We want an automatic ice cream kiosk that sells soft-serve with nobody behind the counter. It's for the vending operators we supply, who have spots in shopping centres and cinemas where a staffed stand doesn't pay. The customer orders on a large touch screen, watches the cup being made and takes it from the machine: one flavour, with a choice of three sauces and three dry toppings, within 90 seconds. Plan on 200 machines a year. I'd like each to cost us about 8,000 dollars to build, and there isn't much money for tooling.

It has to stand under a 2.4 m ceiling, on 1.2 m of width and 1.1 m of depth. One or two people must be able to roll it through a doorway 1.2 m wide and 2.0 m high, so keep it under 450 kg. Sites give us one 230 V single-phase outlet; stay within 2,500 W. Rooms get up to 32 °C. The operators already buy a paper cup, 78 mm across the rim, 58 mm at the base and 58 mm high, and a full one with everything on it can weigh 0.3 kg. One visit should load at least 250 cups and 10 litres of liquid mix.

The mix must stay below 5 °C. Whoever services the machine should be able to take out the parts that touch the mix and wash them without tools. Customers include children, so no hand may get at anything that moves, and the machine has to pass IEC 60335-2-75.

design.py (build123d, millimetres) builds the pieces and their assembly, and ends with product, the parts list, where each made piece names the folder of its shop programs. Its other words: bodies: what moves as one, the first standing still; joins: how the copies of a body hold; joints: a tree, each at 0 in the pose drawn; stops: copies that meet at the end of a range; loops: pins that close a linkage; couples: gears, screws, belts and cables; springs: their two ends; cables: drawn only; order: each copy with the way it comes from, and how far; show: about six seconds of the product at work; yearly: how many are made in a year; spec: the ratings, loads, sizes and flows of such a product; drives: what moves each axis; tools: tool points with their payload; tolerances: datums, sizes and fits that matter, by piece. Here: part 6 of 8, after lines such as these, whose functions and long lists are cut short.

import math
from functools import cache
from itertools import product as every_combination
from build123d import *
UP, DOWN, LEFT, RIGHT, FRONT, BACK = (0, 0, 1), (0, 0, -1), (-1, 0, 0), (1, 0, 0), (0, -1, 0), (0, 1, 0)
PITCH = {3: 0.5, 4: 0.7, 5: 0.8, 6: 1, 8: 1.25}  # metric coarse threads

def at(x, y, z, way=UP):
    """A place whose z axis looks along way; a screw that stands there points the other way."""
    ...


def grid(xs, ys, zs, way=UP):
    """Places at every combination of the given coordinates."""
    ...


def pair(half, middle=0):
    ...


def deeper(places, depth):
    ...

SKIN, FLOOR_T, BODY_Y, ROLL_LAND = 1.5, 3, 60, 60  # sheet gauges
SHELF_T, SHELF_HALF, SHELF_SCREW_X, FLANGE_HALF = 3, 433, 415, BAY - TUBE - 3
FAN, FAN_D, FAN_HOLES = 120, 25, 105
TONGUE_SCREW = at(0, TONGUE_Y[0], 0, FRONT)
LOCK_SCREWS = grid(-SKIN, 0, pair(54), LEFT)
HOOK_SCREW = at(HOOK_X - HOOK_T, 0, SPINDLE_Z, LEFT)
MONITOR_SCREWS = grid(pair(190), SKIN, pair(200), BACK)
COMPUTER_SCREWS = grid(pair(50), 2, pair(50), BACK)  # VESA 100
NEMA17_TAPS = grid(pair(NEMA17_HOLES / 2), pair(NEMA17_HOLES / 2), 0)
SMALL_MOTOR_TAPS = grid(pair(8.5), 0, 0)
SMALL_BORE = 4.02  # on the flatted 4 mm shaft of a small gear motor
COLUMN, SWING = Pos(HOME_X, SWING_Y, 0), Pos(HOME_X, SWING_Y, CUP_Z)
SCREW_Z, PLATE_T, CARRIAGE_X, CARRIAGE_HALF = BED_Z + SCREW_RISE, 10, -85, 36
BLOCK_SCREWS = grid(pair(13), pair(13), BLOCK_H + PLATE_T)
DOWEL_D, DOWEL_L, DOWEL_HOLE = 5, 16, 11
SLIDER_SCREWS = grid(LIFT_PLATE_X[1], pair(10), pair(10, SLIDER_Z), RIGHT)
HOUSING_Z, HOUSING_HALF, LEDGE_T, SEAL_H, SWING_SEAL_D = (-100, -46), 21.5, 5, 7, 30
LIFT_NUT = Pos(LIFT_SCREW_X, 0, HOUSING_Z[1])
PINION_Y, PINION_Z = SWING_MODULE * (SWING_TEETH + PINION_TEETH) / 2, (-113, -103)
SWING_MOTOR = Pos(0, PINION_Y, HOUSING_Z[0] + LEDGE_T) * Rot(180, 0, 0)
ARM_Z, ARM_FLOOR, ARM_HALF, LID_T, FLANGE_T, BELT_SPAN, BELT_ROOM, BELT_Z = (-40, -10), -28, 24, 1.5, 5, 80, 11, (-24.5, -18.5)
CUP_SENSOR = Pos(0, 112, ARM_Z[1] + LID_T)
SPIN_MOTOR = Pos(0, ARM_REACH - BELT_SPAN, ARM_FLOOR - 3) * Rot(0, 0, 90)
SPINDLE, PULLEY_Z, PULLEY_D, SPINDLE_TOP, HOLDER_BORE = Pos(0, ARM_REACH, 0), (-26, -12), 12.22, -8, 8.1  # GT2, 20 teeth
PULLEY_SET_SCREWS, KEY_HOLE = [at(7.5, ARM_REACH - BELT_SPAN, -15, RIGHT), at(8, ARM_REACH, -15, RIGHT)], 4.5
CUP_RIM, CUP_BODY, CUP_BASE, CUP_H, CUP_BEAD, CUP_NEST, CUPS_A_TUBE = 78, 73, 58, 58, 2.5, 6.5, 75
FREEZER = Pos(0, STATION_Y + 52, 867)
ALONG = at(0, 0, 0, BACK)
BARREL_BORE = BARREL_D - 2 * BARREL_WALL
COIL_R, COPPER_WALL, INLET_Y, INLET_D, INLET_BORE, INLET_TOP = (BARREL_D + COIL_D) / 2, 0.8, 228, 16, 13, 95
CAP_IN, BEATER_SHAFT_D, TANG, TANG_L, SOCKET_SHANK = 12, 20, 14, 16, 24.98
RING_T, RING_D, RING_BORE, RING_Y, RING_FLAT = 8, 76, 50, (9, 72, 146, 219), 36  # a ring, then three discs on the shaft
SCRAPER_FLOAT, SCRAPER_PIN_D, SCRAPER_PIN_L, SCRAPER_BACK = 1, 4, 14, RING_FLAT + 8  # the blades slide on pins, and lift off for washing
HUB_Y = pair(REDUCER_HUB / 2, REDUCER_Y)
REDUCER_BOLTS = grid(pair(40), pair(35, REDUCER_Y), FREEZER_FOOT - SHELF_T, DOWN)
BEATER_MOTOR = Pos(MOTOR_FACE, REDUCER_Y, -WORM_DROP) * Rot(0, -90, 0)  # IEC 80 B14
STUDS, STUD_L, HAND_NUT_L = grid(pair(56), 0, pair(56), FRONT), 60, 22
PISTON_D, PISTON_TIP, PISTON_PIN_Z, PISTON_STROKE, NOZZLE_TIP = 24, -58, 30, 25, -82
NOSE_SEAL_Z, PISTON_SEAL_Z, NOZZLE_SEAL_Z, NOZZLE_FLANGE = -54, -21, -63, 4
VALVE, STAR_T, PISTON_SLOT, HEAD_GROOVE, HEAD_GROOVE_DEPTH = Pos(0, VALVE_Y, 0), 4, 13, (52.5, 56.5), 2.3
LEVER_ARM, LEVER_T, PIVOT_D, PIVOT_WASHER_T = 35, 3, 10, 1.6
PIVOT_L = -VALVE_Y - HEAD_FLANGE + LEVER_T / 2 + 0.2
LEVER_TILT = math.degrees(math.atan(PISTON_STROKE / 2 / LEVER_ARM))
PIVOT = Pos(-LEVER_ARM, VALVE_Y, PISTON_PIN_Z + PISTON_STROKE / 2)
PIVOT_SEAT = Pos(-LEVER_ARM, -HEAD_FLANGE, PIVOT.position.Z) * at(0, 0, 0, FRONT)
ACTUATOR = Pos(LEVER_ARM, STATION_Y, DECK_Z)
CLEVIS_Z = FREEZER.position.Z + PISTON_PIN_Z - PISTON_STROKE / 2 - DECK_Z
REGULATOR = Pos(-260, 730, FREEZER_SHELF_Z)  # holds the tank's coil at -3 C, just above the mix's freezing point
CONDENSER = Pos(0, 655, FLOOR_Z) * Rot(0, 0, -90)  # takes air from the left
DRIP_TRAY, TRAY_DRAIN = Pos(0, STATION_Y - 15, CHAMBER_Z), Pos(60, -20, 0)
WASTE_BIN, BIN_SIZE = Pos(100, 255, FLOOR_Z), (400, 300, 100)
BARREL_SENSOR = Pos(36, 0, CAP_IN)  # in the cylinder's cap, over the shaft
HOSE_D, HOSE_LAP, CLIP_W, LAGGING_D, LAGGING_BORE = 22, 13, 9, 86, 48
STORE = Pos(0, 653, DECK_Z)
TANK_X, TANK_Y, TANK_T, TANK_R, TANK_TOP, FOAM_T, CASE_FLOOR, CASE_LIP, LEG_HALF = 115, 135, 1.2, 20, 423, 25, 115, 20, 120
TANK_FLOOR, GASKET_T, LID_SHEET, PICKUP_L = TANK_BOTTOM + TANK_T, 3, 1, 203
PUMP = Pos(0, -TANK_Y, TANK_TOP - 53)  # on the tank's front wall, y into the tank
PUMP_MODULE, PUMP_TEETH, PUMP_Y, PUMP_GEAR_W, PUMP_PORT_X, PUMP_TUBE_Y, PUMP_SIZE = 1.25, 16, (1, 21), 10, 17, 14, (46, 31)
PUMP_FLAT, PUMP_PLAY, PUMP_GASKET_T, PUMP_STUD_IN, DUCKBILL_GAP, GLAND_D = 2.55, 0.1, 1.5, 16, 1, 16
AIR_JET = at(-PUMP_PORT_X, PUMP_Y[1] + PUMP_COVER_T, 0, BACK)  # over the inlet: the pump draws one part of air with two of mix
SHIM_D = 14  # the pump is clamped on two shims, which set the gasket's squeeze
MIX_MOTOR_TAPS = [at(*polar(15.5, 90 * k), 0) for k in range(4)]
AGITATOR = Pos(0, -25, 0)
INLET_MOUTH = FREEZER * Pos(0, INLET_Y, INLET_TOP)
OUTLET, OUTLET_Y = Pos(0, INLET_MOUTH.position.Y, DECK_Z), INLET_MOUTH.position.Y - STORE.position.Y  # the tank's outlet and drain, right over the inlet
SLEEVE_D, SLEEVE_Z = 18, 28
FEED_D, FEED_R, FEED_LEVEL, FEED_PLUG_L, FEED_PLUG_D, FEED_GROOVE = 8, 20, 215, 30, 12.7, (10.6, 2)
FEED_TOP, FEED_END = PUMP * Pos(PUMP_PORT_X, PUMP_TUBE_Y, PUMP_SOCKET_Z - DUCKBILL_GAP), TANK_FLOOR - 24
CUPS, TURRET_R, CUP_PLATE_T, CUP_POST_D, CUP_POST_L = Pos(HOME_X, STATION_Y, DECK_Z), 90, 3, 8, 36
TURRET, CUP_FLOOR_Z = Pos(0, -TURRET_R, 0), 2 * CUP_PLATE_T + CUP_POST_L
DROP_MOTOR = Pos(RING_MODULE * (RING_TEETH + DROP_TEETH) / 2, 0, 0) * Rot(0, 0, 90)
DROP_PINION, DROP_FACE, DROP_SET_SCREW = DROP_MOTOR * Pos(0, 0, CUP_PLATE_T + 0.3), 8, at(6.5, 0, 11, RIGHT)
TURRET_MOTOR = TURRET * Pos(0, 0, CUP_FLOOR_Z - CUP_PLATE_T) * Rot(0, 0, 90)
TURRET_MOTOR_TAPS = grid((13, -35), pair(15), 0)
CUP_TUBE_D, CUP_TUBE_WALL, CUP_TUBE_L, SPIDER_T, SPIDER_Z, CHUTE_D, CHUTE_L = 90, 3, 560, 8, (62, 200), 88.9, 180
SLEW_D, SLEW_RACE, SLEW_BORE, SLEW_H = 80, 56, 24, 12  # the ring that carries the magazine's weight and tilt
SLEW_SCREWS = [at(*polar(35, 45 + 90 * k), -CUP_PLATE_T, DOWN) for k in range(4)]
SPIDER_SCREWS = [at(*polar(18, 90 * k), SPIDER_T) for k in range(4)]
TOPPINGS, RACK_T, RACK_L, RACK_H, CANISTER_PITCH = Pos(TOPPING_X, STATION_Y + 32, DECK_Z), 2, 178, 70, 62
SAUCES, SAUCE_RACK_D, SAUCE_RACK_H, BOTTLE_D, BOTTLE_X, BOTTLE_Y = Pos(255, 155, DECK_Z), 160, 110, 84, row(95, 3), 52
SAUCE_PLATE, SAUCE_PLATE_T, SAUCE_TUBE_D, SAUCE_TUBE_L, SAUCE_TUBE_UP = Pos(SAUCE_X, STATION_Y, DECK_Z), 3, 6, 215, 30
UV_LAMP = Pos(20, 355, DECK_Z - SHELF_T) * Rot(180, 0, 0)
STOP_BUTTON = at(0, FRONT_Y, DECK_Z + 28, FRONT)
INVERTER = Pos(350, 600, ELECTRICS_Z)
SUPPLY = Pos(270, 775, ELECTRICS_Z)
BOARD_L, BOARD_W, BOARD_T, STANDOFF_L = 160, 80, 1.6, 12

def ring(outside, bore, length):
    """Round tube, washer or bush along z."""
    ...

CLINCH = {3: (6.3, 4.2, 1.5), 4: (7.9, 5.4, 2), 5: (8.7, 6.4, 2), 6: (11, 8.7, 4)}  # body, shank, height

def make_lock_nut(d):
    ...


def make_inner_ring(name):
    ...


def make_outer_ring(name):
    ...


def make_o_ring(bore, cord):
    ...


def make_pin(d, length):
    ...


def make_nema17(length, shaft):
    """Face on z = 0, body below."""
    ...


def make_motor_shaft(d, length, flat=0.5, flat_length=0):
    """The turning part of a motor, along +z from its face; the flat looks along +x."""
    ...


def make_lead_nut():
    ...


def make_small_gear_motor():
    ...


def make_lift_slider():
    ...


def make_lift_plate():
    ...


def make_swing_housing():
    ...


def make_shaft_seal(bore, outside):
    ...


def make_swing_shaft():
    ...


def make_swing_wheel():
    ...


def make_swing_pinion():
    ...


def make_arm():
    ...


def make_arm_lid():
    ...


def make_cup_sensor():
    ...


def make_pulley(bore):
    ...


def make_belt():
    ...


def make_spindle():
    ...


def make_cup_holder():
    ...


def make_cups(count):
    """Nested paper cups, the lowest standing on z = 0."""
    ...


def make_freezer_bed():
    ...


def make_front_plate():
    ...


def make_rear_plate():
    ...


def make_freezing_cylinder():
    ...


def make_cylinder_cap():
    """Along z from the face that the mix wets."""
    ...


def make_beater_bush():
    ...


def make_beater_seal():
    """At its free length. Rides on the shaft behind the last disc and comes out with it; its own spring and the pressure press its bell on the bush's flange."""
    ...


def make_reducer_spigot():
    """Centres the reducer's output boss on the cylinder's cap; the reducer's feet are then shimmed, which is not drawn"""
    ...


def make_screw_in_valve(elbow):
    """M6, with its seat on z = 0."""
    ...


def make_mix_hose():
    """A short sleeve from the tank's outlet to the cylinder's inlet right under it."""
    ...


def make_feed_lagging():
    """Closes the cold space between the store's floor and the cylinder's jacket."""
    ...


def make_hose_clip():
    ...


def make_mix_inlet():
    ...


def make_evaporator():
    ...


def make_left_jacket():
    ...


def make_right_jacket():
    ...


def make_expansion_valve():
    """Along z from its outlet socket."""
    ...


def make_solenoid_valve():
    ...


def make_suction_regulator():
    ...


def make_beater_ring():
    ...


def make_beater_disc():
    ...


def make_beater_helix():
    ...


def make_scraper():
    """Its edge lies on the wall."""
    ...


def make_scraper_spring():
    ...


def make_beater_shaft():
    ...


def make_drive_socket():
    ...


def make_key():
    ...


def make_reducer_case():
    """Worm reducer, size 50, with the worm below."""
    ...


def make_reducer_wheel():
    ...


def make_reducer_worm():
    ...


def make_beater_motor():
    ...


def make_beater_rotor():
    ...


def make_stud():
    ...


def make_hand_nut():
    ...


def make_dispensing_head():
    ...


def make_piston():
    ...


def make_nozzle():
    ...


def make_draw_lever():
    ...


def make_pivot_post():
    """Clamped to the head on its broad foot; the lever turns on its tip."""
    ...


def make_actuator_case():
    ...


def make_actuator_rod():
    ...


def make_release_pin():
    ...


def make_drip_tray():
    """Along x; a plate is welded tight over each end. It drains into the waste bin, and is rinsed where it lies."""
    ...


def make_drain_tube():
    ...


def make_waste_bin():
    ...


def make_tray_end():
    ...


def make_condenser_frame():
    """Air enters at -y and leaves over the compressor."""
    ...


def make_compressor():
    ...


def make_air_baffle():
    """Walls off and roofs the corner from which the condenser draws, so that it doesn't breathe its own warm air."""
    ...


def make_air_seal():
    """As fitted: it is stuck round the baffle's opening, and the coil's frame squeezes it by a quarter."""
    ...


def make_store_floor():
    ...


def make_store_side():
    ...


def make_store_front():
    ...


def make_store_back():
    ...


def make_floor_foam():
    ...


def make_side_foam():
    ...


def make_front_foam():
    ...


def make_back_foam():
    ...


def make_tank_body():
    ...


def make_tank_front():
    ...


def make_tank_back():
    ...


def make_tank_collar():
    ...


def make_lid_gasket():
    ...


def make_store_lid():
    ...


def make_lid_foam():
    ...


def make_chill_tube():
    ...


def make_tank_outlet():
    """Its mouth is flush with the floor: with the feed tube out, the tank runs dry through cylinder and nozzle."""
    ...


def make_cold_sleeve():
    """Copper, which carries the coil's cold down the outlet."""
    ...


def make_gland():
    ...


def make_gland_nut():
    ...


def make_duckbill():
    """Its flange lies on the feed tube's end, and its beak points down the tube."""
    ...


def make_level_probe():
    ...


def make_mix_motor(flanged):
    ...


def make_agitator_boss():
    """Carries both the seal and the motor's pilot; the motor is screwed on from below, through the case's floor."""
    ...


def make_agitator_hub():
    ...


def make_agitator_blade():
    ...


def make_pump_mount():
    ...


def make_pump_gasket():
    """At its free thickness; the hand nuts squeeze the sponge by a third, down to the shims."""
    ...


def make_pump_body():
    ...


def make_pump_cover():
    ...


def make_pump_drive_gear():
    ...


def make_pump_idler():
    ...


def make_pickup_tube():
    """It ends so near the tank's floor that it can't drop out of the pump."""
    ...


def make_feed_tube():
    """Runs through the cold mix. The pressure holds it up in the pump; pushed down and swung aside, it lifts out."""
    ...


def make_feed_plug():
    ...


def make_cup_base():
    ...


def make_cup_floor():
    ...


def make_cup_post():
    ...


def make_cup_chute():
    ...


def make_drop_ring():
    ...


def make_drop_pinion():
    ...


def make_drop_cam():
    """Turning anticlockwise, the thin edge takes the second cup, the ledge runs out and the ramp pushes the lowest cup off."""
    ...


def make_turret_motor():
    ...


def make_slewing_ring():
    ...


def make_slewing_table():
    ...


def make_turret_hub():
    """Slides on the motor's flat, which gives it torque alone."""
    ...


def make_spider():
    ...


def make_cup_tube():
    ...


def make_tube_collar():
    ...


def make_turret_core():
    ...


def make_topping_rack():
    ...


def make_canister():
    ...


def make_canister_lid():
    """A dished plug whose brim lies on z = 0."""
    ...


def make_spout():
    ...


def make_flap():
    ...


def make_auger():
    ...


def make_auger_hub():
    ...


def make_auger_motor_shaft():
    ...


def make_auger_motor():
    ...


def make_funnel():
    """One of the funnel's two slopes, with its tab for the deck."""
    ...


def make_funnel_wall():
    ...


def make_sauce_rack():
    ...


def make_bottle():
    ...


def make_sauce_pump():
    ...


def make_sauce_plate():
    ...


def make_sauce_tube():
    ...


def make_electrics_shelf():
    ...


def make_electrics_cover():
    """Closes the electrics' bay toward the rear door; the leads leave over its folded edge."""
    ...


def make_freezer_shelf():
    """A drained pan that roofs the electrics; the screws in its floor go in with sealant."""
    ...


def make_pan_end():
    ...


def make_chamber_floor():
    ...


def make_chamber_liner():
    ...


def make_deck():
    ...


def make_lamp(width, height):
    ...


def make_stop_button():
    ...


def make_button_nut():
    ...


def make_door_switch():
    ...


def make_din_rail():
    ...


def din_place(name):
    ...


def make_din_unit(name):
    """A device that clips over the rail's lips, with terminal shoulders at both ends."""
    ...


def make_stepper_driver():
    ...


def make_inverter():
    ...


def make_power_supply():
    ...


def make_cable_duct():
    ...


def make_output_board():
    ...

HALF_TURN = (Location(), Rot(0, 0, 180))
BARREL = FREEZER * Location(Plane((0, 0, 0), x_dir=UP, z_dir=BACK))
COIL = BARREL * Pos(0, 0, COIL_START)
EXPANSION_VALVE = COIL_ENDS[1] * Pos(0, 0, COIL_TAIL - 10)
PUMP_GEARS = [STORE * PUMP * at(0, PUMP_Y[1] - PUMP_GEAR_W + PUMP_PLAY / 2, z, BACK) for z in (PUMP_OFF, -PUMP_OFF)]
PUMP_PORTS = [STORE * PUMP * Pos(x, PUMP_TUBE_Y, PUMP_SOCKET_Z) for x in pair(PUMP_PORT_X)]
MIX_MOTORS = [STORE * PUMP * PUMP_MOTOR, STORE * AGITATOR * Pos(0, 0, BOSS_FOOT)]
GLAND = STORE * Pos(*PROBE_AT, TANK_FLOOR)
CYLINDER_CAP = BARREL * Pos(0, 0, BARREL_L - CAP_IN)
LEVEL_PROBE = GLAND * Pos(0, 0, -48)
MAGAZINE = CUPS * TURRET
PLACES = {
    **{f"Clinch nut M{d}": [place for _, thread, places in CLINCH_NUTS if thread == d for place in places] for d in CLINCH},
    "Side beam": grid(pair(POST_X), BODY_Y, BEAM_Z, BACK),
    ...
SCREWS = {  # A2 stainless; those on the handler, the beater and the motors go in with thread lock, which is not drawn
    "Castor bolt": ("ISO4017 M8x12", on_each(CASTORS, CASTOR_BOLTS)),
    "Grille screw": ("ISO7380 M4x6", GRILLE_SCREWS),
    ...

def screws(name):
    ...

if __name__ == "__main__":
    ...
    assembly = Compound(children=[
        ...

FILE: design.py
        SWING * LIFT_NUT * make_lead_nut(),  # Lift nut-1
        SWING * make_lift_slider(),  # Lift slider-1
        SWING * make_lift_plate(),  # Lift plate-1
        SWING * make_swing_housing(),  # Swing housing-1
        *[place * make_inner_ring("6902") for place in PLACES["Swing bearing inner"]],  # Swing bearing inner
        *[place * make_outer_ring("6902") for place in PLACES["Swing bearing outer"]],  # Swing bearing outer
        SWING * Pos(0, 0, HOUSING_Z[1] - SEAL_H) * make_shaft_seal(18, 30),  # Swing seal-1
        SWING * SWING_MOTOR * make_nema17(48, 5),  # Swing motor-1
        SWING * SWING_MOTOR * make_motor_shaft(5, 24, 0.5, 15),  # Swing rotor-1
        SWING * Pos(0, PINION_Y, 0) * make_swing_pinion(),  # Swing pinion-1
        SWING * make_swing_shaft(),  # Swing shaft-1
        SWING * make_swing_wheel(),  # Swing wheel-1
        SWING * make_arm(),  # Arm-1

        SWING * make_arm_lid(),  # Arm lid-1
        SWING * CUP_SENSOR * make_cup_sensor(),  # Cup sensor-1
        SWING * SPIN_MOTOR * make_small_gear_motor(),  # Spin motor-1
        SWING * SPIN_MOTOR * Rot(0, 0, -90) * make_motor_shaft(4, 18, 0.5, 12),  # Spin rotor-1
        SWING * SPINDLE * Pos(0, -BELT_SPAN, 0) * make_pulley(SMALL_BORE),  # Motor pulley-1
        SWING * SPINDLE * make_pulley(8.02),  # Spindle pulley-1
        SWING * make_belt(),  # Belt-1
        *[place * make_inner_ring("688") for place in PLACES["Spin bearing inner"]],  # Spin bearing inner
        *[place * make_outer_ring("688") for place in PLACES["Spin bearing outer"]],  # Spin bearing outer
        SWING * SPINDLE * Pos(0, 0, ARM_FLOOR) * ring(10.5, 8, PULLEY_Z[0] - ARM_FLOOR),  # Spindle shim-1
        SWING * SPINDLE * make_spindle(),  # Spindle-1
        SWING * SPINDLE * make_cup_holder(),  # Cup holder-1
        SWING * SPINDLE * make_cups(1),  # Cup-1
        Location() * make_freezer_shelf(),  # Freezer shelf-1
        *[place * make_pan_end() for place in PLACES["Pan end"]],  # Pan end
        *[place * make_drain_tube() for place in PLACES["Drain tube"]],  # Drain tube
        WASTE_BIN * make_waste_bin(),  # Waste bin-1
        REGULATOR * make_suction_regulator(),  # Suction regulator-1
        FREEZER * make_freezer_bed(),  # Freezer bed-1
        FREEZER * make_front_plate(),  # Front plate-1
        FREEZER * make_rear_plate(),  # Rear plate-1
        FREEZER * make_freezing_cylinder(),  # Freezing cylinder-1
        CYLINDER_CAP * make_cylinder_cap(),  # Cylinder cap-1
        CYLINDER_CAP * BARREL_SENSOR * make_screw_in_valve(True),  # Barrel sensor-1
        FREEZER * make_reducer_spigot(),  # Reducer spigot-1
        FREEZER * Pos(0, INLET_Y, BARREL_BORE / 2) * make_mix_inlet(),  # Mix inlet-1
        COIL * make_evaporator(),  # Evaporator-1
        FREEZER * make_left_jacket(),  # Left jacket-1
        FREEZER * make_right_jacket(),  # Right jacket-1
        EXPANSION_VALVE * make_expansion_valve(),  # Expansion valve-1
        BARREL * Pos(0, 0, RING_Y[-1] + RING_T) * make_beater_seal(),  # Beater seal-1
        CYLINDER_CAP * make_beater_bush(),  # Beater bush-1
        FREEZER * make_beater_shaft(),  # Beater shaft-1
        *[place * make_beater_disc() for place in PLACES["Beater disc"]],  # Beater disc
        FREEZER * Pos(0, RING_Y[0], 0) * make_beater_ring(),  # Beater ring-1
        *[place * make_beater_helix() for place in PLACES["Beater helix"]],  # Beater helix
        *[place * make_scraper() for place in PLACES["Scraper"]],  # Scraper
        *[place * make_pin(SCRAPER_PIN_D, SCRAPER_PIN_L) for place in PLACES["Scraper pin"]],  # Scraper pin
        *[place * make_scraper_spring() for place in PLACES["Scraper spring"]],  # Scraper spring
        FREEZER * make_drive_socket(),  # Drive socket-1
        FREEZER * make_key(),  # Key-1
        BARREL * Pos(0, 0, HUB_Y[1]) * ring(32, 8.4, 3),  # Socket washer-1
        FREEZER * make_reducer_case(),  # Reducer case-1
        FREEZER * make_reducer_wheel(),  # Reducer wheel-1
        FREEZER * BEATER_MOTOR * make_reducer_worm(),  # Reducer worm-1
        FREEZER * BEATER_MOTOR * make_beater_motor(),  # Beater motor-1
        FREEZER * BEATER_MOTOR * make_beater_rotor(),  # Beater rotor-1
        *[place * make_stud() for place in PLACES["Stud"]],  # Stud
        *[place * make_hand_nut() for place in PLACES["Hand nut"]],  # Hand nut
        FREEZER * make_dispensing_head(),  # Dispensing head-1
        BARREL * Pos(0, 0, -1.15) * make_o_ring(106, 3),  # Head seal-1
        FREEZER * VALVE * make_nozzle(),  # Nozzle-1
        FREEZER * VALVE * make_piston(),  # Piston-1
        *[place * make_o_ring(20, 2.5) for place in PLACES["Valve seal"]],  # Valve seal
        FREEZER * VALVE * Pos(0, 0, NOSE_SEAL_Z) * make_o_ring(12, 2.5),  # Nose seal-1
        FREEZER * VALVE * at(0, -10, PISTON_PIN_Z, BACK) * make_pin(4, 20),  # Piston pin-1
        FREEZER * PIVOT * Rot(0, LEVER_TILT, 0) * make_draw_lever(),  # Draw lever-1
        FREEZER * PIVOT_SEAT * make_pivot_post(),  # Pivot post-1
        FREEZER * PIVOT_SEAT * Pos(0, 0, PIVOT_L) * ring(18, 6.4, PIVOT_WASHER_T),  # Pivot washer-1
        ACTUATOR * make_actuator_case(),  # Actuator-1
        ACTUATOR * make_actuator_rod(),  # Actuator rod-1
        ACTUATOR * at(0, -2, CLEVIS_Z, FRONT) * make_release_pin(),  # Release pin-1
        *[place * make_tray_end() for place in PLACES["Tray end"]],  # Tray end
        *[place * make_solenoid_valve() for place in PLACES["Solenoid valve"]],  # Solenoid valve
        CONDENSER * make_condenser_frame(),  # Condenser-1
        CONDENSER * make_compressor(),  # Compressor-1
        *[place * make_lock_nut(8) for place in PLACES["Condenser nut"]],  # Condenser nut
        Location() * make_air_baffle(),  # Air baffle-1
        Location() * make_air_seal(),  # Air seal-1
        STORE * make_store_floor(),  # Store floor-1
        *[place * make_store_side() for place in PLACES["Store side"]],  # Store side
        STORE * make_store_front(),  # Store front-1
        STORE * HALF_TURN[1] * make_store_back(),  # Store back-1
        STORE * make_floor_foam(),  # Floor foam-1
        *[place * make_side_foam() for place in PLACES["Side foam"]],  # Side foam
        STORE * make_front_foam(),  # Front foam-1
        STORE * HALF_TURN[1] * make_back_foam(),  # Back foam-1
        STORE * make_tank_body(),  # Tank body-1
        STORE * make_tank_front(),  # Tank front-1
        STORE * HALF_TURN[1] * make_tank_back(),  # Tank back-1
        STORE * make_tank_collar(),  # Tank collar-1
        STORE * make_chill_tube(),  # Chill tube-1
        STORE * make_lid_gasket(),  # Lid gasket-1
        STORE * Pos(0, 0, TANK_TOP + SKIN + GASKET_T + LID_SHEET) * Rot(180, 0, 0) * make_store_lid(),  # Store lid-1
        STORE * Pos(0, 0, TANK_TOP + SKIN + GASKET_T + LID_SHEET) * make_lid_foam(),  # Lid foam-1
        OUTLET * make_tank_outlet(),  # Tank outlet-1
        OUTLET * Pos(0, 0, SLEEVE_Z) * make_cold_sleeve(),  # Cold sleeve-1
        GLAND * make_gland(),  # Gland-1
        GLAND * make_gland_nut(),  # Gland nut-1
        LEVEL_PROBE * make_level_probe(),  # Level probe-1
        MIX_MOTORS[0] * make_mix_motor(False),  # Pump motor-1
        MIX_MOTORS[0] * make_motor_shaft(6, 49, 0.5, 9),  # Pump motor shaft-1
        MIX_MOTORS[1] * make_mix_motor(True),  # Agitator motor-1
        MIX_MOTORS[1] * make_motor_shaft(6, 39, 0.5, 9),  # Agitator motor shaft-1
        *[place * make_shaft_seal(6, 16) for place in PLACES["Mix seal"]],  # Mix seal
        STORE * AGITATOR * make_agitator_boss(),  # Agitator boss-1
        STORE * AGITATOR * make_agitator_hub(),  # Agitator hub-1
        STORE * AGITATOR * Rot(0, 0, 45) * make_agitator_blade(),  # Agitator blade-1
        STORE * PUMP * make_pump_mount(),  # Pump mount-1
        STORE * PUMP * make_pump_gasket(),  # Pump gasket-1
        STORE * PUMP * make_pump_body(),  # Pump body-1
        PUMP_GEARS[0] * make_pump_drive_gear(),  # Pump drive gear-1
        PUMP_GEARS[1] * make_pump_idler(),  # Pump idler-1
        PUMP_GEARS[1] * Pos(0, 0, PUMP_GEAR_W - 18.5) * make_pin(6, 18),  # Idler pin-1
        STORE * PUMP * at(0, PUMP_Y[1] - 0.75, 0, BACK) * make_o_ring(50, 2),  # Pump seal-1
        STORE * PUMP * make_pump_cover(),  # Pump cover-1
        PUMP_PORTS[0] * Pos(0, 0, -PICKUP_L) * make_pickup_tube(),  # Pickup tube-1
        *[place * make_screw_in_valve(False) for place in PLACES["Relief valve"]],  # Relief valve
        STORE * PUMP * AIR_JET * make_screw_in_valve(False),  # Air jet-1
        *[place * ring(SHIM_D, 8.1, PUMP_Y[0]) for place in PLACES["Pump shim"]],  # Pump shim
        STORE * FEED_TOP * make_duckbill(),  # Duckbill-1
        STORE * make_feed_tube(),  # Feed tube-1
        OUTLET * Pos(0, 0, FEED_END) * make_feed_plug(),  # Feed plug-1
        OUTLET * Pos(0, 0, FEED_END + FEED_PLUG_L / 2) * make_o_ring(10, 1.5),  # Feed seal-1
        INLET_MOUTH * Pos(0, 0, -HOSE_LAP) * make_mix_hose(),  # Mix hose-1
        FREEZER * make_feed_lagging(),  # Feed lagging-1
        *[place * make_hose_clip() for place in PLACES["Hose clip"]],  # Hose clip
        Location() * make_deck(),  # Deck-1
        CUPS * make_cup_base(),  # Cup base-1
        CUPS * Pos(0, 0, -CHUTE_L) * make_cup_chute(),  # Cup chute-1
        *[place * make_cup_post() for place in PLACES["Cup post"]],  # Cup post
        CUPS * make_drop_ring(),  # Drop ring-1
        *[place * make_drop_cam() for place in PLACES["Drop cam"]],  # Drop cam
        CUPS * DROP_MOTOR * make_small_gear_motor(),  # Drop motor-1
        CUPS * DROP_MOTOR * make_motor_shaft(4, 18, 0.5, 12),  # Drop rotor-1
        CUPS * DROP_PINION * make_drop_pinion(),  # Drop pinion-1
        CUPS * make_cup_floor(),  # Cup floor-1
        CUPS * TURRET_MOTOR * make_turret_motor(),  # Turret motor-1
        CUPS * TURRET_MOTOR * Rot(0, 0, -90) * make_motor_shaft(8, 22, 1, 17),  # Turret rotor-1
        MAGAZINE * make_turret_hub(),  # Turret hub-1
        MAGAZINE * Pos(0, 0, CUP_FLOOR_Z) * make_slewing_ring(),  # Slewing ring-1
        MAGAZINE * Pos(0, 0, CUP_FLOOR_Z + 1) * make_slewing_table(),  # Slewing table-1
        MAGAZINE * Pos(0, 0, SPIDER_Z[0] + SPIDER_T) * make_turret_core(),  # Turret core-1
        *[place * make_spider() for place in PLACES["Spider"]],  # Spider
        *[place * make_cup_tube() for place in PLACES["Cup tube"]],  # Cup tube
        *[place * make_tube_collar() for place in PLACES["Tube collar"]],  # Tube collar
        *[place * make_cups(CUPS_A_TUBE) for place in PLACES["Cup stack"]],  # Cup stack
        TOPPINGS * make_topping_rack(),  # Topping rack-1
        *[place * make_canister() for place in PLACES["Canister"]],  # Canister
        *[place * make_canister_lid() for place in PLACES["Canister lid"]],  # Canister lid
        *[place * make_spout() for place in PLACES["Spout"]],  # Spout
        *[place * make_flap() for place in PLACES["Flap"]],  # Flap
        *[place * make_auger() for place in PLACES["Auger"]],  # Auger
        *[place * make_auger_hub() for place in PLACES["Auger hub"]],  # Auger hub
        *[place * make_auger_motor() for place in PLACES["Auger motor"]],  # Auger motor
        *[place * make_auger_motor_shaft() for place in PLACES["Auger motor shaft"]],  # Auger motor shaft
        *[place * make_funnel() for place in PLACES["Funnel"]],  # Funnel
        *[place * make_funnel_wall() for place in PLACES["Funnel wall"]],  # Funnel wall
        SAUCES * make_sauce_rack(),  # Sauce rack-1
        *[place * make_bottle() for place in PLACES["Sauce bottle"]],  # Sauce bottle
        *[place * make_sauce_pump() for place in PLACES["Sauce pump"]],  # Sauce pump
        SAUCE_PLATE * make_sauce_plate(),  # Sauce plate-1
        *[place * make_sauce_tube() for place in PLACES["Sauce tube"]],  # Sauce tube
        *[place * make_lamp(24, 14) for place in PLACES["Chamber lamp"]],  # Chamber lamp
        UV_LAMP * make_lamp(30, 26),  # UV lamp-1
        STOP_BUTTON * make_stop_button(),  # Stop button-1
        STOP_BUTTON * Pos(0, 0, -SHELF_T) * Rot(180, 0, 0) * make_button_nut(),  # Button nut-1
        Location() * make_chamber_floor(),  # Chamber floor-1
        Location() * make_chamber_liner(),  # Chamber liner-1
        DRIP_TRAY * make_drip_tray(),  # Drip tray-1
        *[place * make_door_switch() for place in PLACES["Door switch"]],  # Door switch
        Location() * make_electrics_shelf(),  # Electrics shelf-1
        Location() * make_electrics_cover(),  # Electrics cover-1
        Location() * make_din_rail(),  # Mounting rail-1
        din_place("Terminal row") * make_din_unit("Terminal row"),  # Terminal row-1
        din_place("Breaker") * make_din_unit("Breaker"),  # Breaker-1
        din_place("Contactor") * make_din_unit("Contactor"),  # Contactor-1
        din_place("Cooling contactor") * make_din_unit("Cooling contactor"),  # Cooling contactor-1
        din_place("Safety relay") * make_din_unit("Safety relay"),  # Safety relay-1
        din_place("Lighting supply") * make_din_unit("Lighting supply"),  # Lighting supply-1
        din_place("Reversing relays") * make_din_unit("Reversing relays"),  # Reversing relays-1
        din_place("Cooling relays") * make_din_unit("Cooling relays"),  # Cooling relays-1
        din_place("PLC") * make_din_unit("PLC"),  # PLC-1
        din_place("Modem") * make_din_unit("Modem"),  # Modem-1
        Location() * make_cable_duct(),  # Cable duct-1
        *[place * make_stepper_driver() for place in PLACES["Stepper driver"]],  # Stepper driver
        INVERTER * make_inverter(),  # Inverter-1
        SUPPLY * make_power_supply(),  # Power supply-1
        *[place * ring(4.2, 3, STANDOFF_L) for place in PLACES["Standoff"]],  # Standoff
        *[place * make_output_board() for place in PLACES["Output board"]],  # Output board
        *screws("Castor bolt"),  # Castor bolt
        *screws("Grille screw"),  # Grille screw
        *screws("Fan screw"),  # Fan screw
        *screws("Inlet screw"),  # Inlet screw
        *screws("Lock screw"),  # Lock screw
        *screws("Hook screw"),  # Hook screw
        *screws("Tongue screw"),  # Tongue screw
        *screws("Monitor screw"),  # Monitor screw
        *screws("Computer screw"),  # Computer screw
        *screws("Bezel screw"),  # Bezel screw
        *screws("Header bolt"),  # Header bolt
        *screws("Sign screw"),  # Sign screw
        *screws("Guide screw"),  # Guide screw
        *screws("Shutter screw"),  # Shutter screw
        *screws("Guard lock screw"),  # Guard lock screw
        *screws("Hatch nut screw"),  # Hatch nut screw
        *screws("Hatch motor screw"),  # Hatch motor screw
        *screws("Rail screw"),  # Rail screw
        *screws("Block screw"),  # Block screw
        *screws("Bed screw"),  # Bed screw
        *screws("Support screw"),  # Support screw
        *screws("Bearing cap screw"),  # Bearing cap screw
        *screws("Hood screw"),  # Hood screw
        *screws("Traverse motor screw"),  # Traverse motor screw
        *screws("Coupling set screw"),  # Coupling set screw
        *screws("Ball nut screw"),  # Ball nut screw
        *screws("Nut block screw"),  # Nut block screw
        *screws("Column screw"),  # Column screw
        *screws("Column head screw"),  # Column head screw
        *screws("Mast screw"),  # Mast screw
        *screws("Chain screw"),  # Chain screw
        *screws("Plug screw"),  # Plug screw
        *screws("Lift motor screw"),  # Lift motor screw
        *screws("Lift rail screw"),  # Lift rail screw
        *screws("Slider screw"),  # Slider screw
        *screws("Housing screw"),  # Housing screw
        *screws("Lift nut screw"),  # Lift nut screw
        *screws("Swing motor screw"),  # Swing motor screw
        *screws("Pinion set screw"),  # Pinion set screw
        *screws("Wheel set screw"),  # Wheel set screw
        *screws("Flag screw"),  # Flag screw
        *screws("Arm screw"),  # Arm screw
        *screws("Arm lid screw"),  # Arm lid screw
        *screws("Cup sensor screw"),  # Cup sensor screw
        *screws("Spin motor screw"),  # Spin motor screw
        *screws("Motor pulley set screw"),  # Motor pulley set screw
        *screws("Spindle pulley set screw"),  # Spindle pulley set screw
        *screws("Holder screw"),  # Holder screw
        *screws("Socket bolt"),  # Socket bolt
        *screws("Reducer bolt"),  # Reducer bolt
        *screws("Freezer bolt"),  # Freezer bolt
        *screws("Nozzle screw"),  # Nozzle screw
        *screws("Pivot screw"),  # Pivot screw
        *screws("Solenoid screw"),  # Solenoid screw
        *screws("Actuator screw"),  # Actuator screw
        *screws("Condenser bolt"),  # Condenser bolt
        *screws("Store screw"),  # Store screw
        *screws("Pump mount screw"),  # Pump mount screw
        *screws("Pump motor screw"),  # Pump motor screw
        *screws("Agitator motor screw"),  # Agitator motor screw
        *screws("Lower post screw"),  # Lower post screw
        *screws("Upper post screw"),  # Upper post screw
        *screws("Drop motor screw"),  # Drop motor screw
        *screws("Drop set screw"),  # Drop set screw
        *screws("Turret motor screw"),  # Turret motor screw
        *screws("Slewing ring screw"),  # Slewing ring screw
        *screws("Spider screw"),  # Spider screw
        *screws("Cup base screw"),  # Cup base screw
        *screws("Topping rack screw"),  # Topping rack screw
        *screws("Flap screw"),  # Flap screw
        *screws("Auger motor screw"),  # Auger motor screw
        *screws("Funnel screw"),  # Funnel screw
        *screws("Sauce rack screw"),  # Sauce rack screw
        *screws("Sauce pump screw"),  # Sauce pump screw
        *screws("Sauce plate screw"),  # Sauce plate screw
        *screws("Lamp screw"),  # Lamp screw
        *screws("Door switch screw"),  # Door switch screw
        *screws("Mounting rail screw"),  # Mounting rail screw
        *screws("Driver screw"),  # Driver screw
        *screws("Supply screw"),  # Supply screw
        *screws("Board screw"),  # Board screw
        *screws("Cover screw"),  # Cover screw
        *screws("Electrics shelf screw"),  # Electrics shelf screw
        *screws("Freezer shelf screw"),  # Freezer shelf screw
        *screws("Chamber screw"),  # Chamber screw
        *screws("Deck screw"),  # Deck screw
    ])

# ---------------------------------------------------------------- the product

PINK, STEEL, ALLOY, GALVANISED = "#f583c8 paint", "stainless steel 304", "aluminium 6061-T6", "galvanised steel DX51D"
MADE = [  # material, finish, pieces
    ("mild steel S235", PINK, "Side beam, Cross beam, Post, Runner, Deck runner, Castor pad, Rear keeper, Door stile, Door rail, Hinge backer, Keeper pin, Keeper lug"),
    ("steel DC01", PINK, "Floor, Left panel, Right panel, Roof, Rear skin, Air baffle, Rear door, Grille, Door skin, Door cheek"),
    ("steel DC01", "#f6dcea paint", "Reveal, Hatch carrier, Window clamp"),
    ("steel DC01", "#f6e2ee paint", "Header wrap"),
    ("acrylic", "#0c0a6e clear", "Window pane, Shutter"),
    ("acrylic", "#f9c4e6 plastic", "Window trim"),
    ("acrylic", "#f7e36a plastic", "Hatch frame"),
    ("acrylic", "#f1d3ea plastic", "Bezel, Bezel post"),
    ("acrylic", "#f6e8ea plastic", "Header rim, Header pane"),
    ("acrylic", "#fbeef6 plastic", "Sign board"),
    ("acrylic", "#ee2a92 plastic", "Sign banner, Sign tub"),
    ("acrylic", "white plastic", "Lower swirl, Middle swirl, Upper swirl"),
    ("acrylic", "#e0205a plastic", "Sign swoosh"),
    ("acrylic", "clear", "Spider, Turret core, Cup tube, Tube collar"),
    (GALVANISED, "zinc steel", "Electrics shelf, Electrics cover"),
    (ALLOY, "aluminium", "Shutter guide, Track bed, Screw support, Motor mount, Carriage, Nut block, Column, Column head, Lift plate, Swing housing, Arm, Reducer spigot, Turret hub"),
    (STEEL, "stainless steel", "Lock hook, Shutter bracket, Bearing cap, Screw spacer, Track hood, Cable mast, Swing shaft, Swing pinion, Arm lid, Spindle, Chamber floor, Chamber liner, Drip tray, Tray end, Drain tube, Freezer shelf, Pan end, Deck"),
    (STEEL, "stainless steel", "Freezer bed, Front plate, Rear plate, Freezing cylinder, Cylinder cap, Mix inlet, Beater shaft, Beater disc, Beater ring, Beater helix, Scraper spring, Drive socket, Hand nut, Draw lever, Pivot post"),
    (STEEL, "stainless steel", "Store floor, Store side, Store front, Store back, Tank body, Tank front, Tank back, Tank collar, Store lid, Agitator boss, Agitator hub, Agitator blade, Pump drive gear, Pump cover, Pickup tube, Feed tube, Feed plug, Tank outlet"),
    (STEEL, "stainless steel", "Cup base, Cup chute, Cup post, Cup floor, Topping rack, Funnel, Funnel wall, Auger, Auger hub, Sauce rack, Sauce plate, Sauce tube"),
    ("brass C360", "brass", "Swing wheel, Drop pinion"),
    ("copper", "copper", "Evaporator, Chill tube, Cold sleeve"),
    ("acetal (POM)", "white plastic", "Cup holder, Scraper, Dispensing head, Nozzle, Piston, Pump mount, Pump body, Pump idler, Drop ring"),
    ("foam", "#d8d2b8 plastic", "Left jacket, Right jacket, Floor foam, Side foam, Front foam, Back foam, Lid foam"),
    ("foam", "white rubber", "Pump gasket"),  # closed-cell silicone sponge, food-grade
    ("silicone", "white rubber", "Lid gasket, Flap"),
    ("PA12", "white plastic", "Drop cam"),
    ("PP", "#e8eef0 plastic", "Canister, Canister lid, Spout"),
    ("FR4", "green", "Output board"),
]


def threads(places, d, depth, skip=0, male=False, pitch=None):
    """Threads of a bought part that run down from skip under the places."""
    ends = zip(deeper(places, skip), deeper(places, skip + depth))
    return [{"male": male, "d": d, "pitch": pitch or PITCH[d], "from": tuple(a.position), "to": tuple(b.position)} for a, b in ends]


def sold(name, material, finish, grams, tapping=None, **words):
    return {"bought": name, "material": material, "finish": finish, "grams": grams, **({"threads": tapping} if tapping else {}), **words}


def unit(name, parts):
    """The parts of one bought unit: piece -> material, finish, grams and threads."""
    return {piece: sold(name, *part) for piece, part in parts.items()}


IRON, BRIGHT, BLACK, GREY, ORIGIN = "steel", "stainless steel", "black plastic", "grey plastic", [Location()]
NEMA17_THREADS = threads(NEMA17_TAPS, 3, 4.5)
BOUGHT = {
    **{name: {"bought": size, "material": BRIGHT, "finish": BRIGHT} for name, (size, _) in SCREWS.items()},
    **{f"{name} bearing {side}": {"bought": f"BEARING {size}"} for name, size in (("Screw", 6002), ("Swing", 6902), ("Spin", 688)) for side in ("inner", "outer")},
    **{f"Clinch nut M{d}": {"bought": f"CLINCH M{d}"} for d in CLINCH},  # hardened stainless ones in the stainless sheets
    **{name: {"bought": size} for name, size in (("Stud nut", "ISO4032 M4"), ("Condenser nut", "ISO7040 M8"), ("Switch nut", "ISO4035 M8x1"), ("Standoff", "STANDOFF M3x12"), ("Sign insert", "INSERT M4x6"))},
    **{name: {"bought": size, "material": BRIGHT, "finish": BRIGHT} for name, size in (("Stud", f"ROD M8x{STUD_L}"), ("Idler pin", "ISO2338 6x18"), ("Dowel", f"ISO2338 {DOWEL_D}x{DOWEL_L}"))},
    **{name: {"bought": f"ORING {size}", "material": "rubber FKM"} for name, size in (("Head seal", "106x3"), ("Valve seal", "20x2.5"), ("Nose seal", "12x2.5"), ("Pump seal", "50x2"), ("Feed seal", "10x1.5"))},
    "Piston pin": sold("grooved pin ISO 8740 4 x 20, stainless", BRIGHT, BRIGHT, 2),
    "Scraper pin": sold("grooved pin ISO 8740 4 x 14, stainless", BRIGHT, BRIGHT, 1.4),
    "Pump shim": sold("shim ring DIN 988 8 x 14 x 1, stainless", BRIGHT, BRIGHT, 0.8),
    **unit("low heavy-duty swivel castor 65 x 35, 85 high, with top plate, nylon wheel, 250 kg, brake optional", {"Castor plate": (IRON, "black paint", 380), "Braked fork": (IRON, "black paint", 270), "Castor fork": (IRON, "black paint", 225), "Castor wheel": ("PA6", BLACK, 100)}),
    "Hinge pin": sold("weld-on lift-off hinge 16 x 100, pin leaf", IRON, PINK, 108),
    "Hinge socket": sold("weld-on lift-off hinge 16 x 100, socket leaf", IRON, PINK, 73),
    "Earth lock washer": sold("toothed lock washer DIN 6797 A 4.3", "spring steel", "zinc steel", 0.1),
    "Earth lug": sold("ring terminal M4 for 2.5 mm2", "copper", "tin", 1),
    "Carrier stud": sold("weld stud M5 x 10, ISO 13918 PT, steel 4.8, copper plated", IRON, "copper", 1.7, threads(grid(0, 0, 10), 5, 9, male=True)),
    "Carrier nut": sold("serrated flange nut M5, class 8, zinc plated, DIN 6923", IRON, "zinc steel", 1.8, threads(grid(0, 0, 5), 5, 5)),
    "Cable grommet": sold("rubber grommet 18 x 22 for 3 mm sheet", "rubber EPDM", "black rubber", 1.5),
    "Skin grommet": sold("rubber grommet 18 x 22 for 1.5 mm sheet", "rubber EPDM", "black rubber", 1.3),
    "Handler plug": sold("keyed panel socket M23 with angled plug, 26 poles, 8 A, IP67", "zinc", "nickel", 120),
    "Chain end": sold("end link with strain-relief comb for energy chain 20 x 26, R40, 480 long", "PA6", BLACK, 6),
    "Weld stud": sold("weld stud M4 x 12, ISO 13918 PT, steel 4.8, copper plated", IRON, "copper", 1.3, threads(grid(0, 0, 12), 4, 11, male=True)),
    "Clinch stud": sold("self-clinching flush-head stud M4 x 15, steel", IRON, "zinc steel", 1.4, threads(grid(0, 0, 13.5), 4, 12.5, male=True)),
    "Insect screen": sold("woven insect mesh, stainless, 1 mm pitch, cut to size", BRIGHT, "dark grey paint", 120),
    "Floor screen": sold("woven insect mesh, stainless, 1 mm pitch, cut to 186 x 270", BRIGHT, BRIGHT, 30),
    "Fan screen": sold("insect mesh filter 120 x 120, stainless, 1 mm pitch, holes 105 square", BRIGHT, BRIGHT, 12),
    "Mains inlet": sold("IEC 60320 C20 inlet 250 V 16 A", "PA6", BLACK, 25),
    "Fan": sold("fan 120 x 25, 24 V 3 W", "PBT-GF30", BLACK, 160, threads(grid(pair(FAN_HOLES / 2), pair(FAN_HOLES / 2), FAN_D), 4, FAN_D)),
    **unit("keyed quarter-turn lock 22 mm with detent", {"Cam lock body": ("zinc", "chrome", 45, threads([ALONG], 22, 20, male=True, pitch=1.5)), "Cam lock barrel": ("zinc", "chrome", 25, threads([TONGUE_SCREW], 5, 11))}),
    "Cam lock tongue": sold("tongue 42 for quarter-turn lock, 8 square", IRON, "zinc steel", 19),
    "Hole plug": sold("hole plug 20 mm, flat head 24, panel 0.8 to 3.2", "PA6", "white plastic", 1.3),
    "Cam lock nut": sold("lock nut M22 x 1.5", IRON, "zinc steel", 10, threads([ALONG], 22, 5, SKIN, pitch=1.5)),
    **unit("flush swing-handle lock 30 x 124, keyed, with detent", {"Lock case": ("zinc", "chrome", 230, threads(LOCK_SCREWS, 4, 4.3, SKIN)), "Lock handle": ("zinc", "black paint", 110), "Lock spindle": (IRON, "zinc steel", 25, threads([HOOK_SCREW], 5, 13))}),
    "Light curtain": sold("safety light curtain bar, 8 beams at 21 mm, 24 V 1 W", "aluminium", BLACK, 70),
    "Sensing edge": sold("pressure-sensitive safety edge 8 x 20, 177 long, 8.2 k end resistor", "rubber EPDM", "black rubber", 22),
    **unit("guard lock 24 V 6 W: bolt 8 x 10 locked by a spring and drawn by a solenoid, 500 N, with coded shut and locked contacts", {"Guard lock": ("PBT-GF30", "red plastic", 190), "Guard bolt": (BRIGHT, BRIGHT, 20)}),
    "Monitor": sold("open-frame touch monitor 32 inch, 24 V 55 W", IRON, "#d9e2e6 plastic", 10500, threads(MONITOR_SCREWS, 5, 10, SKIN) + threads(COMPUTER_SCREWS, 4, 10, 2)),
    "Computer": sold("fanless computer, VESA 100, 24 V 15 W", "aluminium", "black paint", 650),
    "Door switch": sold("coded magnetic safety switch, 2 contacts, 24 V", "PBT-GF30", "red plastic", 40),

    "Door magnet": sold("coded magnet for safety switch", "PBT-GF30", "red plastic", 45),
    **unit("NEMA 17 stepper 0.28 N m 1.3 A with lead screw Tr8 x 8, 250 long, and nut", {"Hatch motor": (IRON, "black paint", 230, NEMA17_THREADS), "Hatch lead screw": (BRIGHT, BRIGHT, 90), "Hatch nut": ("brass", "brass", 14)}),
    **unit("NEMA 17 stepper 0.55 N m 2 A with lead screw Tr8 x 4, 405 long, and nut", {"Lift motor": (IRON, "black paint", 360, NEMA17_THREADS), "Lift lead screw": (BRIGHT, BRIGHT, 145), "Lift nut": ("brass", "brass", 14)}),
    **unit("NEMA 17 stepper 0.55 N m 2 A", {"Swing motor": (IRON, "black paint", 360, NEMA17_THREADS), "Swing rotor": (IRON, BRIGHT, 5)}),
    **unit("NEMA 23 stepper 1.2 N m 2.8 A", {"Traverse motor": (IRON, "black paint", 690), "Traverse rotor": (IRON, BRIGHT, 12)}),
    **unit("gear motor 25 mm, 24 V 6 W, 100 rpm, 0.25 N m, with Hall encoder", {"Spin motor": (IRON, "zinc steel", 95, threads(SMALL_MOTOR_TAPS, 3, 5)), "Spin rotor": (IRON, BRIGHT, 3)}),
    **unit("gear motor 25 mm, 24 V 6 W, 30 rpm, 0.7 N m, with Hall encoder and index", {"Drop motor": (IRON, "zinc steel", 100, threads(SMALL_MOTOR_TAPS, 3, 5)), "Drop rotor": (IRON, BRIGHT, 2)}),
    **unit("worm gear motor 24 V 15 W, 10 rpm, 3.5 N m, with Hall encoder and index", {"Turret motor": ("zinc", "zinc steel", 350, threads(TURRET_MOTOR_TAPS, 4, 6)), "Turret rotor": (IRON, BRIGHT, 12)}),
    **unit("plain slewing ring bearing 80 x 24 x 13, dry-running, 40 N m tilt", {"Slewing ring": ("aluminium", "aluminium", 80, threads(SLEW_SCREWS, 4, SLEW_H, CUP_PLATE_T)),
                                                                              "Slewing table": ("aluminium", "aluminium", 65, threads(deeper(SPIDER_SCREWS, SPIDER_T - SLEW_H), 4, SLEW_H))}),
    **unit("gear motor 37 mm, 24 V 15 W, 300 rpm, 0.3 N m, stainless shaft", {"Pump motor": (IRON, "zinc steel", 250, threads(MIX_MOTOR_TAPS, 3, 6)), "Pump motor shaft": (BRIGHT, BRIGHT, 13)}),
    **unit("flanged gear motor 37 mm, 24 V 15 W, 100 rpm, 0.8 N m, stainless shaft", {"Agitator motor": (IRON, "zinc steel", 300), "Agitator motor shaft": (BRIGHT, BRIGHT, 13)}),
    **unit("flanged gear motor 25 mm, 24 V 4 W, 60 rpm, 0.3 N m, with cross pin", {"Auger motor": (IRON, "zinc steel", 105), "Auger motor shaft": (BRIGHT, BRIGHT, 2.5)}),
    **unit("linear actuator 24 V 20 W, 50 stroke, 200 N, 30 mm/s, with end switches", {"Actuator": ("aluminium", "aluminium", 520), "Actuator rod": (BRIGHT, BRIGHT, 110)}),
    **unit("worm reducer size 50, 10 : 1, with three-phase motor IEC 80, 230 V 750 W, 1400 rpm", {"Reducer case": ("aluminium", "#5a7fa8 paint", 2300, threads(REDUCER_BOLTS, 8, 15, SHELF_T)), "Reducer wheel": ("bronze", "brass", 1000), "Reducer worm": (IRON, BRIGHT, 400), "Beater motor": ("aluminium", "#5a7fa8 paint", 9900), "Beater rotor": (IRON, BRIGHT, 115)}),
    **unit("ball screw 20 x 20 with flanged nut, ends machined", {"Ball screw": (IRON, BRIGHT, 1780, threads(grid(0, 0, 40), 15, 14, male=True, pitch=1)), "Ball nut": (IRON, BRIGHT, 382)}),
    **unit("condensing unit R452A (non-flammable, A1), 1050 W, 230 V 570 W, with fan, drier and pressure cut-out", {"Condenser": (IRON, "black paint", 10350), "Compressor": (IRON, "black paint", 13500)}),
    "Track rail": sold("profile rail 15, 680 long", IRON, BRIGHT, 990),
    "Track block": sold("carriage for profile rail 15", IRON, BRIGHT, 180, threads(BLOCK_SCREWS, 4, 5, PLATE_T)),
    "Lift rail": sold("miniature profile rail 12, 265 long", BRIGHT, BRIGHT, 170),
    "Lift slider": sold("long carriage for miniature profile rail 12", BRIGHT, BRIGHT, 54, threads(SLIDER_SCREWS, 3, 3.6, 5)),
    "Buffer": sold("polyurethane buffer 10 x 6, 95 Shore A, with stud M4 x 6", "rubber PU", "black rubber", 2, threads(ORIGIN, 4, 6, male=True)),
    "Stop pin": sold("screw-in stop pin 10 x 8, flanged stainless core with polyurethane sleeve, stud M4 x 6", BRIGHT, "black rubber", 3, threads(ORIGIN, 4, 6, male=True)),
    "Home switch": sold("inductive switch M8 x 1, 24 V, 3 mm on all metals", BRIGHT, "chrome", 18, threads(grid(0, 0, 45), 8, 45, male=True, pitch=1)),
    "Screw lock nut": sold("precision lock nut M15 x 1", IRON, "blackened steel", 22, threads(grid(0, 0, 10), 15, 10, pitch=1)),
    "Circlip": sold("circlip DIN 471 15 x 1", "spring steel", "blackened steel", 0.7, flexible=True),
    "Coupling": sold("beam coupling 28 x 30 for set screws, bores 12 and 8, 3 N m", "aluminium", "aluminium", 38, threads(grid(14, 0, 5, RIGHT), 4, 8) + threads(grid(14, 0, 25, RIGHT), 4, 10)),
    "Lift bush": sold("flanged plain bush 8 x 10 x 10", "acetal (POM)", GREY, 0.6),
    "Swing seal": sold("shaft seal 18 x 30 x 7, NBR", "rubber NBR", "black rubber", 6),
    "Beater seal": sold("freezer shaft seal, bell type, for shaft 20, face 34, 11 long, 6 bar, food-grade FKM", "rubber FKM", "black rubber", 6),
    "Mix seal": sold("shaft seal 6 x 16 x 7, food-grade FKM", "rubber FKM", "black rubber", 2),
    "Beater bush": sold("flanged plain bush 20 x 24 x 22, flange 36, food-grade", "acetal (POM)", GREY, 6),
    "Cup sensor": sold("reflex light sensor on foot, 24 V", "ABS", BLACK, 25),
    "Motor pulley": sold("timing pulley round-tooth 2 mm, 20 teeth, bore 4, for a set screw", "aluminium", "aluminium", 6, threads([at(8, 0, PULLEY_SET_SCREWS[0].position.Z, RIGHT)], 3, 6)),
    "Spindle pulley": sold("timing pulley round-tooth 2 mm, 20 teeth, bore 8, for a set screw", "aluminium", "aluminium", 5, threads([at(8, 0, PULLEY_SET_SCREWS[1].position.Z, RIGHT)], 3, 4)),
    "Belt": sold("timing belt round-tooth 2 mm, 6 wide, endless, 200 long, 100 teeth", "rubber CR", "black rubber", 2, flexible=True),
    "Spindle shim": sold("spacer ring 8 x 10.5 x 2", BRIGHT, BRIGHT, 0.6),
    "Cup": sold("paper cup 78 x 58, 180 ml", "card", "white paint", 6, prop=True),
    "Cup stack": sold("sleeve of 75 paper cups 78 x 58", "card", "white paint", 450, prop=True),
    "Expansion valve": sold("thermostatic expansion valve R452A, solder ends", "brass", "brass", 190),
    "Solenoid valve": sold("refrigerant solenoid valve 24 V 9 W, solder ends", "brass", BLACK, 330),
    "Suction regulator": sold("evaporator pressure regulator R452A, 0 to 5.5 bar, solder ends, on a foot", "brass", "brass", 400),
    "Key": sold("parallel key DIN 6885 A 8 x 7 x 50", IRON, BRIGHT, 21),
    "Socket washer": sold("shaft end washer 8.4 x 32 x 3", BRIGHT, BRIGHT, 18),
    "Pivot washer": sold("large washer ISO7093 M6, 18 x 1.6, stainless", BRIGHT, BRIGHT, 2.8),
    "Release pin": sold("ball lock pin 5 x 8", BRIGHT, BRIGHT, 8),
    "Actuator screw": sold("knurled thumb screw M4 x 10, head 16, stainless", BRIGHT, BRIGHT, 9, threads(ORIGIN, 4, 10, male=True)),
    "Nozzle screw": sold("slim knurled thumb screw M4 x 12, head 9 x 7, stainless", BRIGHT, BRIGHT, 4.6, threads(ORIGIN, 4, 12, male=True)),
    "Pivot screw": sold("knurled knob 25 with stainless screw M6 x 40", "PA6", BLACK, 16, threads(ORIGIN, 6, 40, male=True)),
    "Gland": sold("hygienic gland M16 x 1.5, stainless, clamps 6 to 9, with its seals", BRIGHT, BRIGHT, 28, threads(ORIGIN, GLAND_D, 6, male=True, pitch=1.5)),
    "Gland nut": sold("lock nut M16 x 1.5, stainless", BRIGHT, BRIGHT, 3.5, threads(ORIGIN, GLAND_D, 3, TANK_T, pitch=1.5)),
    "Duckbill": sold("duckbill non-return valve 7.8, food-grade silicone", "silicone", "white rubber", 0.2),
    "Relief valve": sold("screw-in relief valve M6, 2 bar, stainless, with pull ring and seal", BRIGHT, BRIGHT, 14, threads(ORIGIN, 6, CAP_IN, male=True)),
    "Barrel sensor": sold("flush pressure and temperature sensor M6, 4 bar, NTC 10 k, 24 V, stainless, with its seal", BRIGHT, BRIGHT, 16, threads(ORIGIN, 6, CAP_IN, male=True)),
    "Air jet": sold("screw-in air orifice M6, 0.3 mm, with filter, stainless, with its seal", BRIGHT, BRIGHT, 14, threads(ORIGIN, 6, CAP_IN, male=True)),
    "Mix hose": sold("braided silicone hose 16 x 22, food-grade, 5 bar", "silicone", "white rubber", 7, tube=HOSE_D),
    "Feed lagging": sold("closed-cell pipe insulation 48 x 19, slit, self-sealing, cut to fit", "foam", "black rubber", 35),
    "Air seal": sold("self-adhesive closed-cell foam strip 10 x 15, cut to length", "foam", "black rubber", 15),
    "Waste bin": sold("open stacking bin 400 x 300 x 100, 10 litres", "PP", GREY, 600),
    "Hose clip": sold("worm-drive hose clip 16 to 25, 9 wide, stainless", BRIGHT, BRIGHT, 10),
    "Level probe": sold("level and temperature probe 8 x 95, NTC 10 k", BRIGHT, BRIGHT, 25),
    "Sauce bottle": sold("sauce bottle 1 litre with cap", "HDPE", "white plastic", 70),
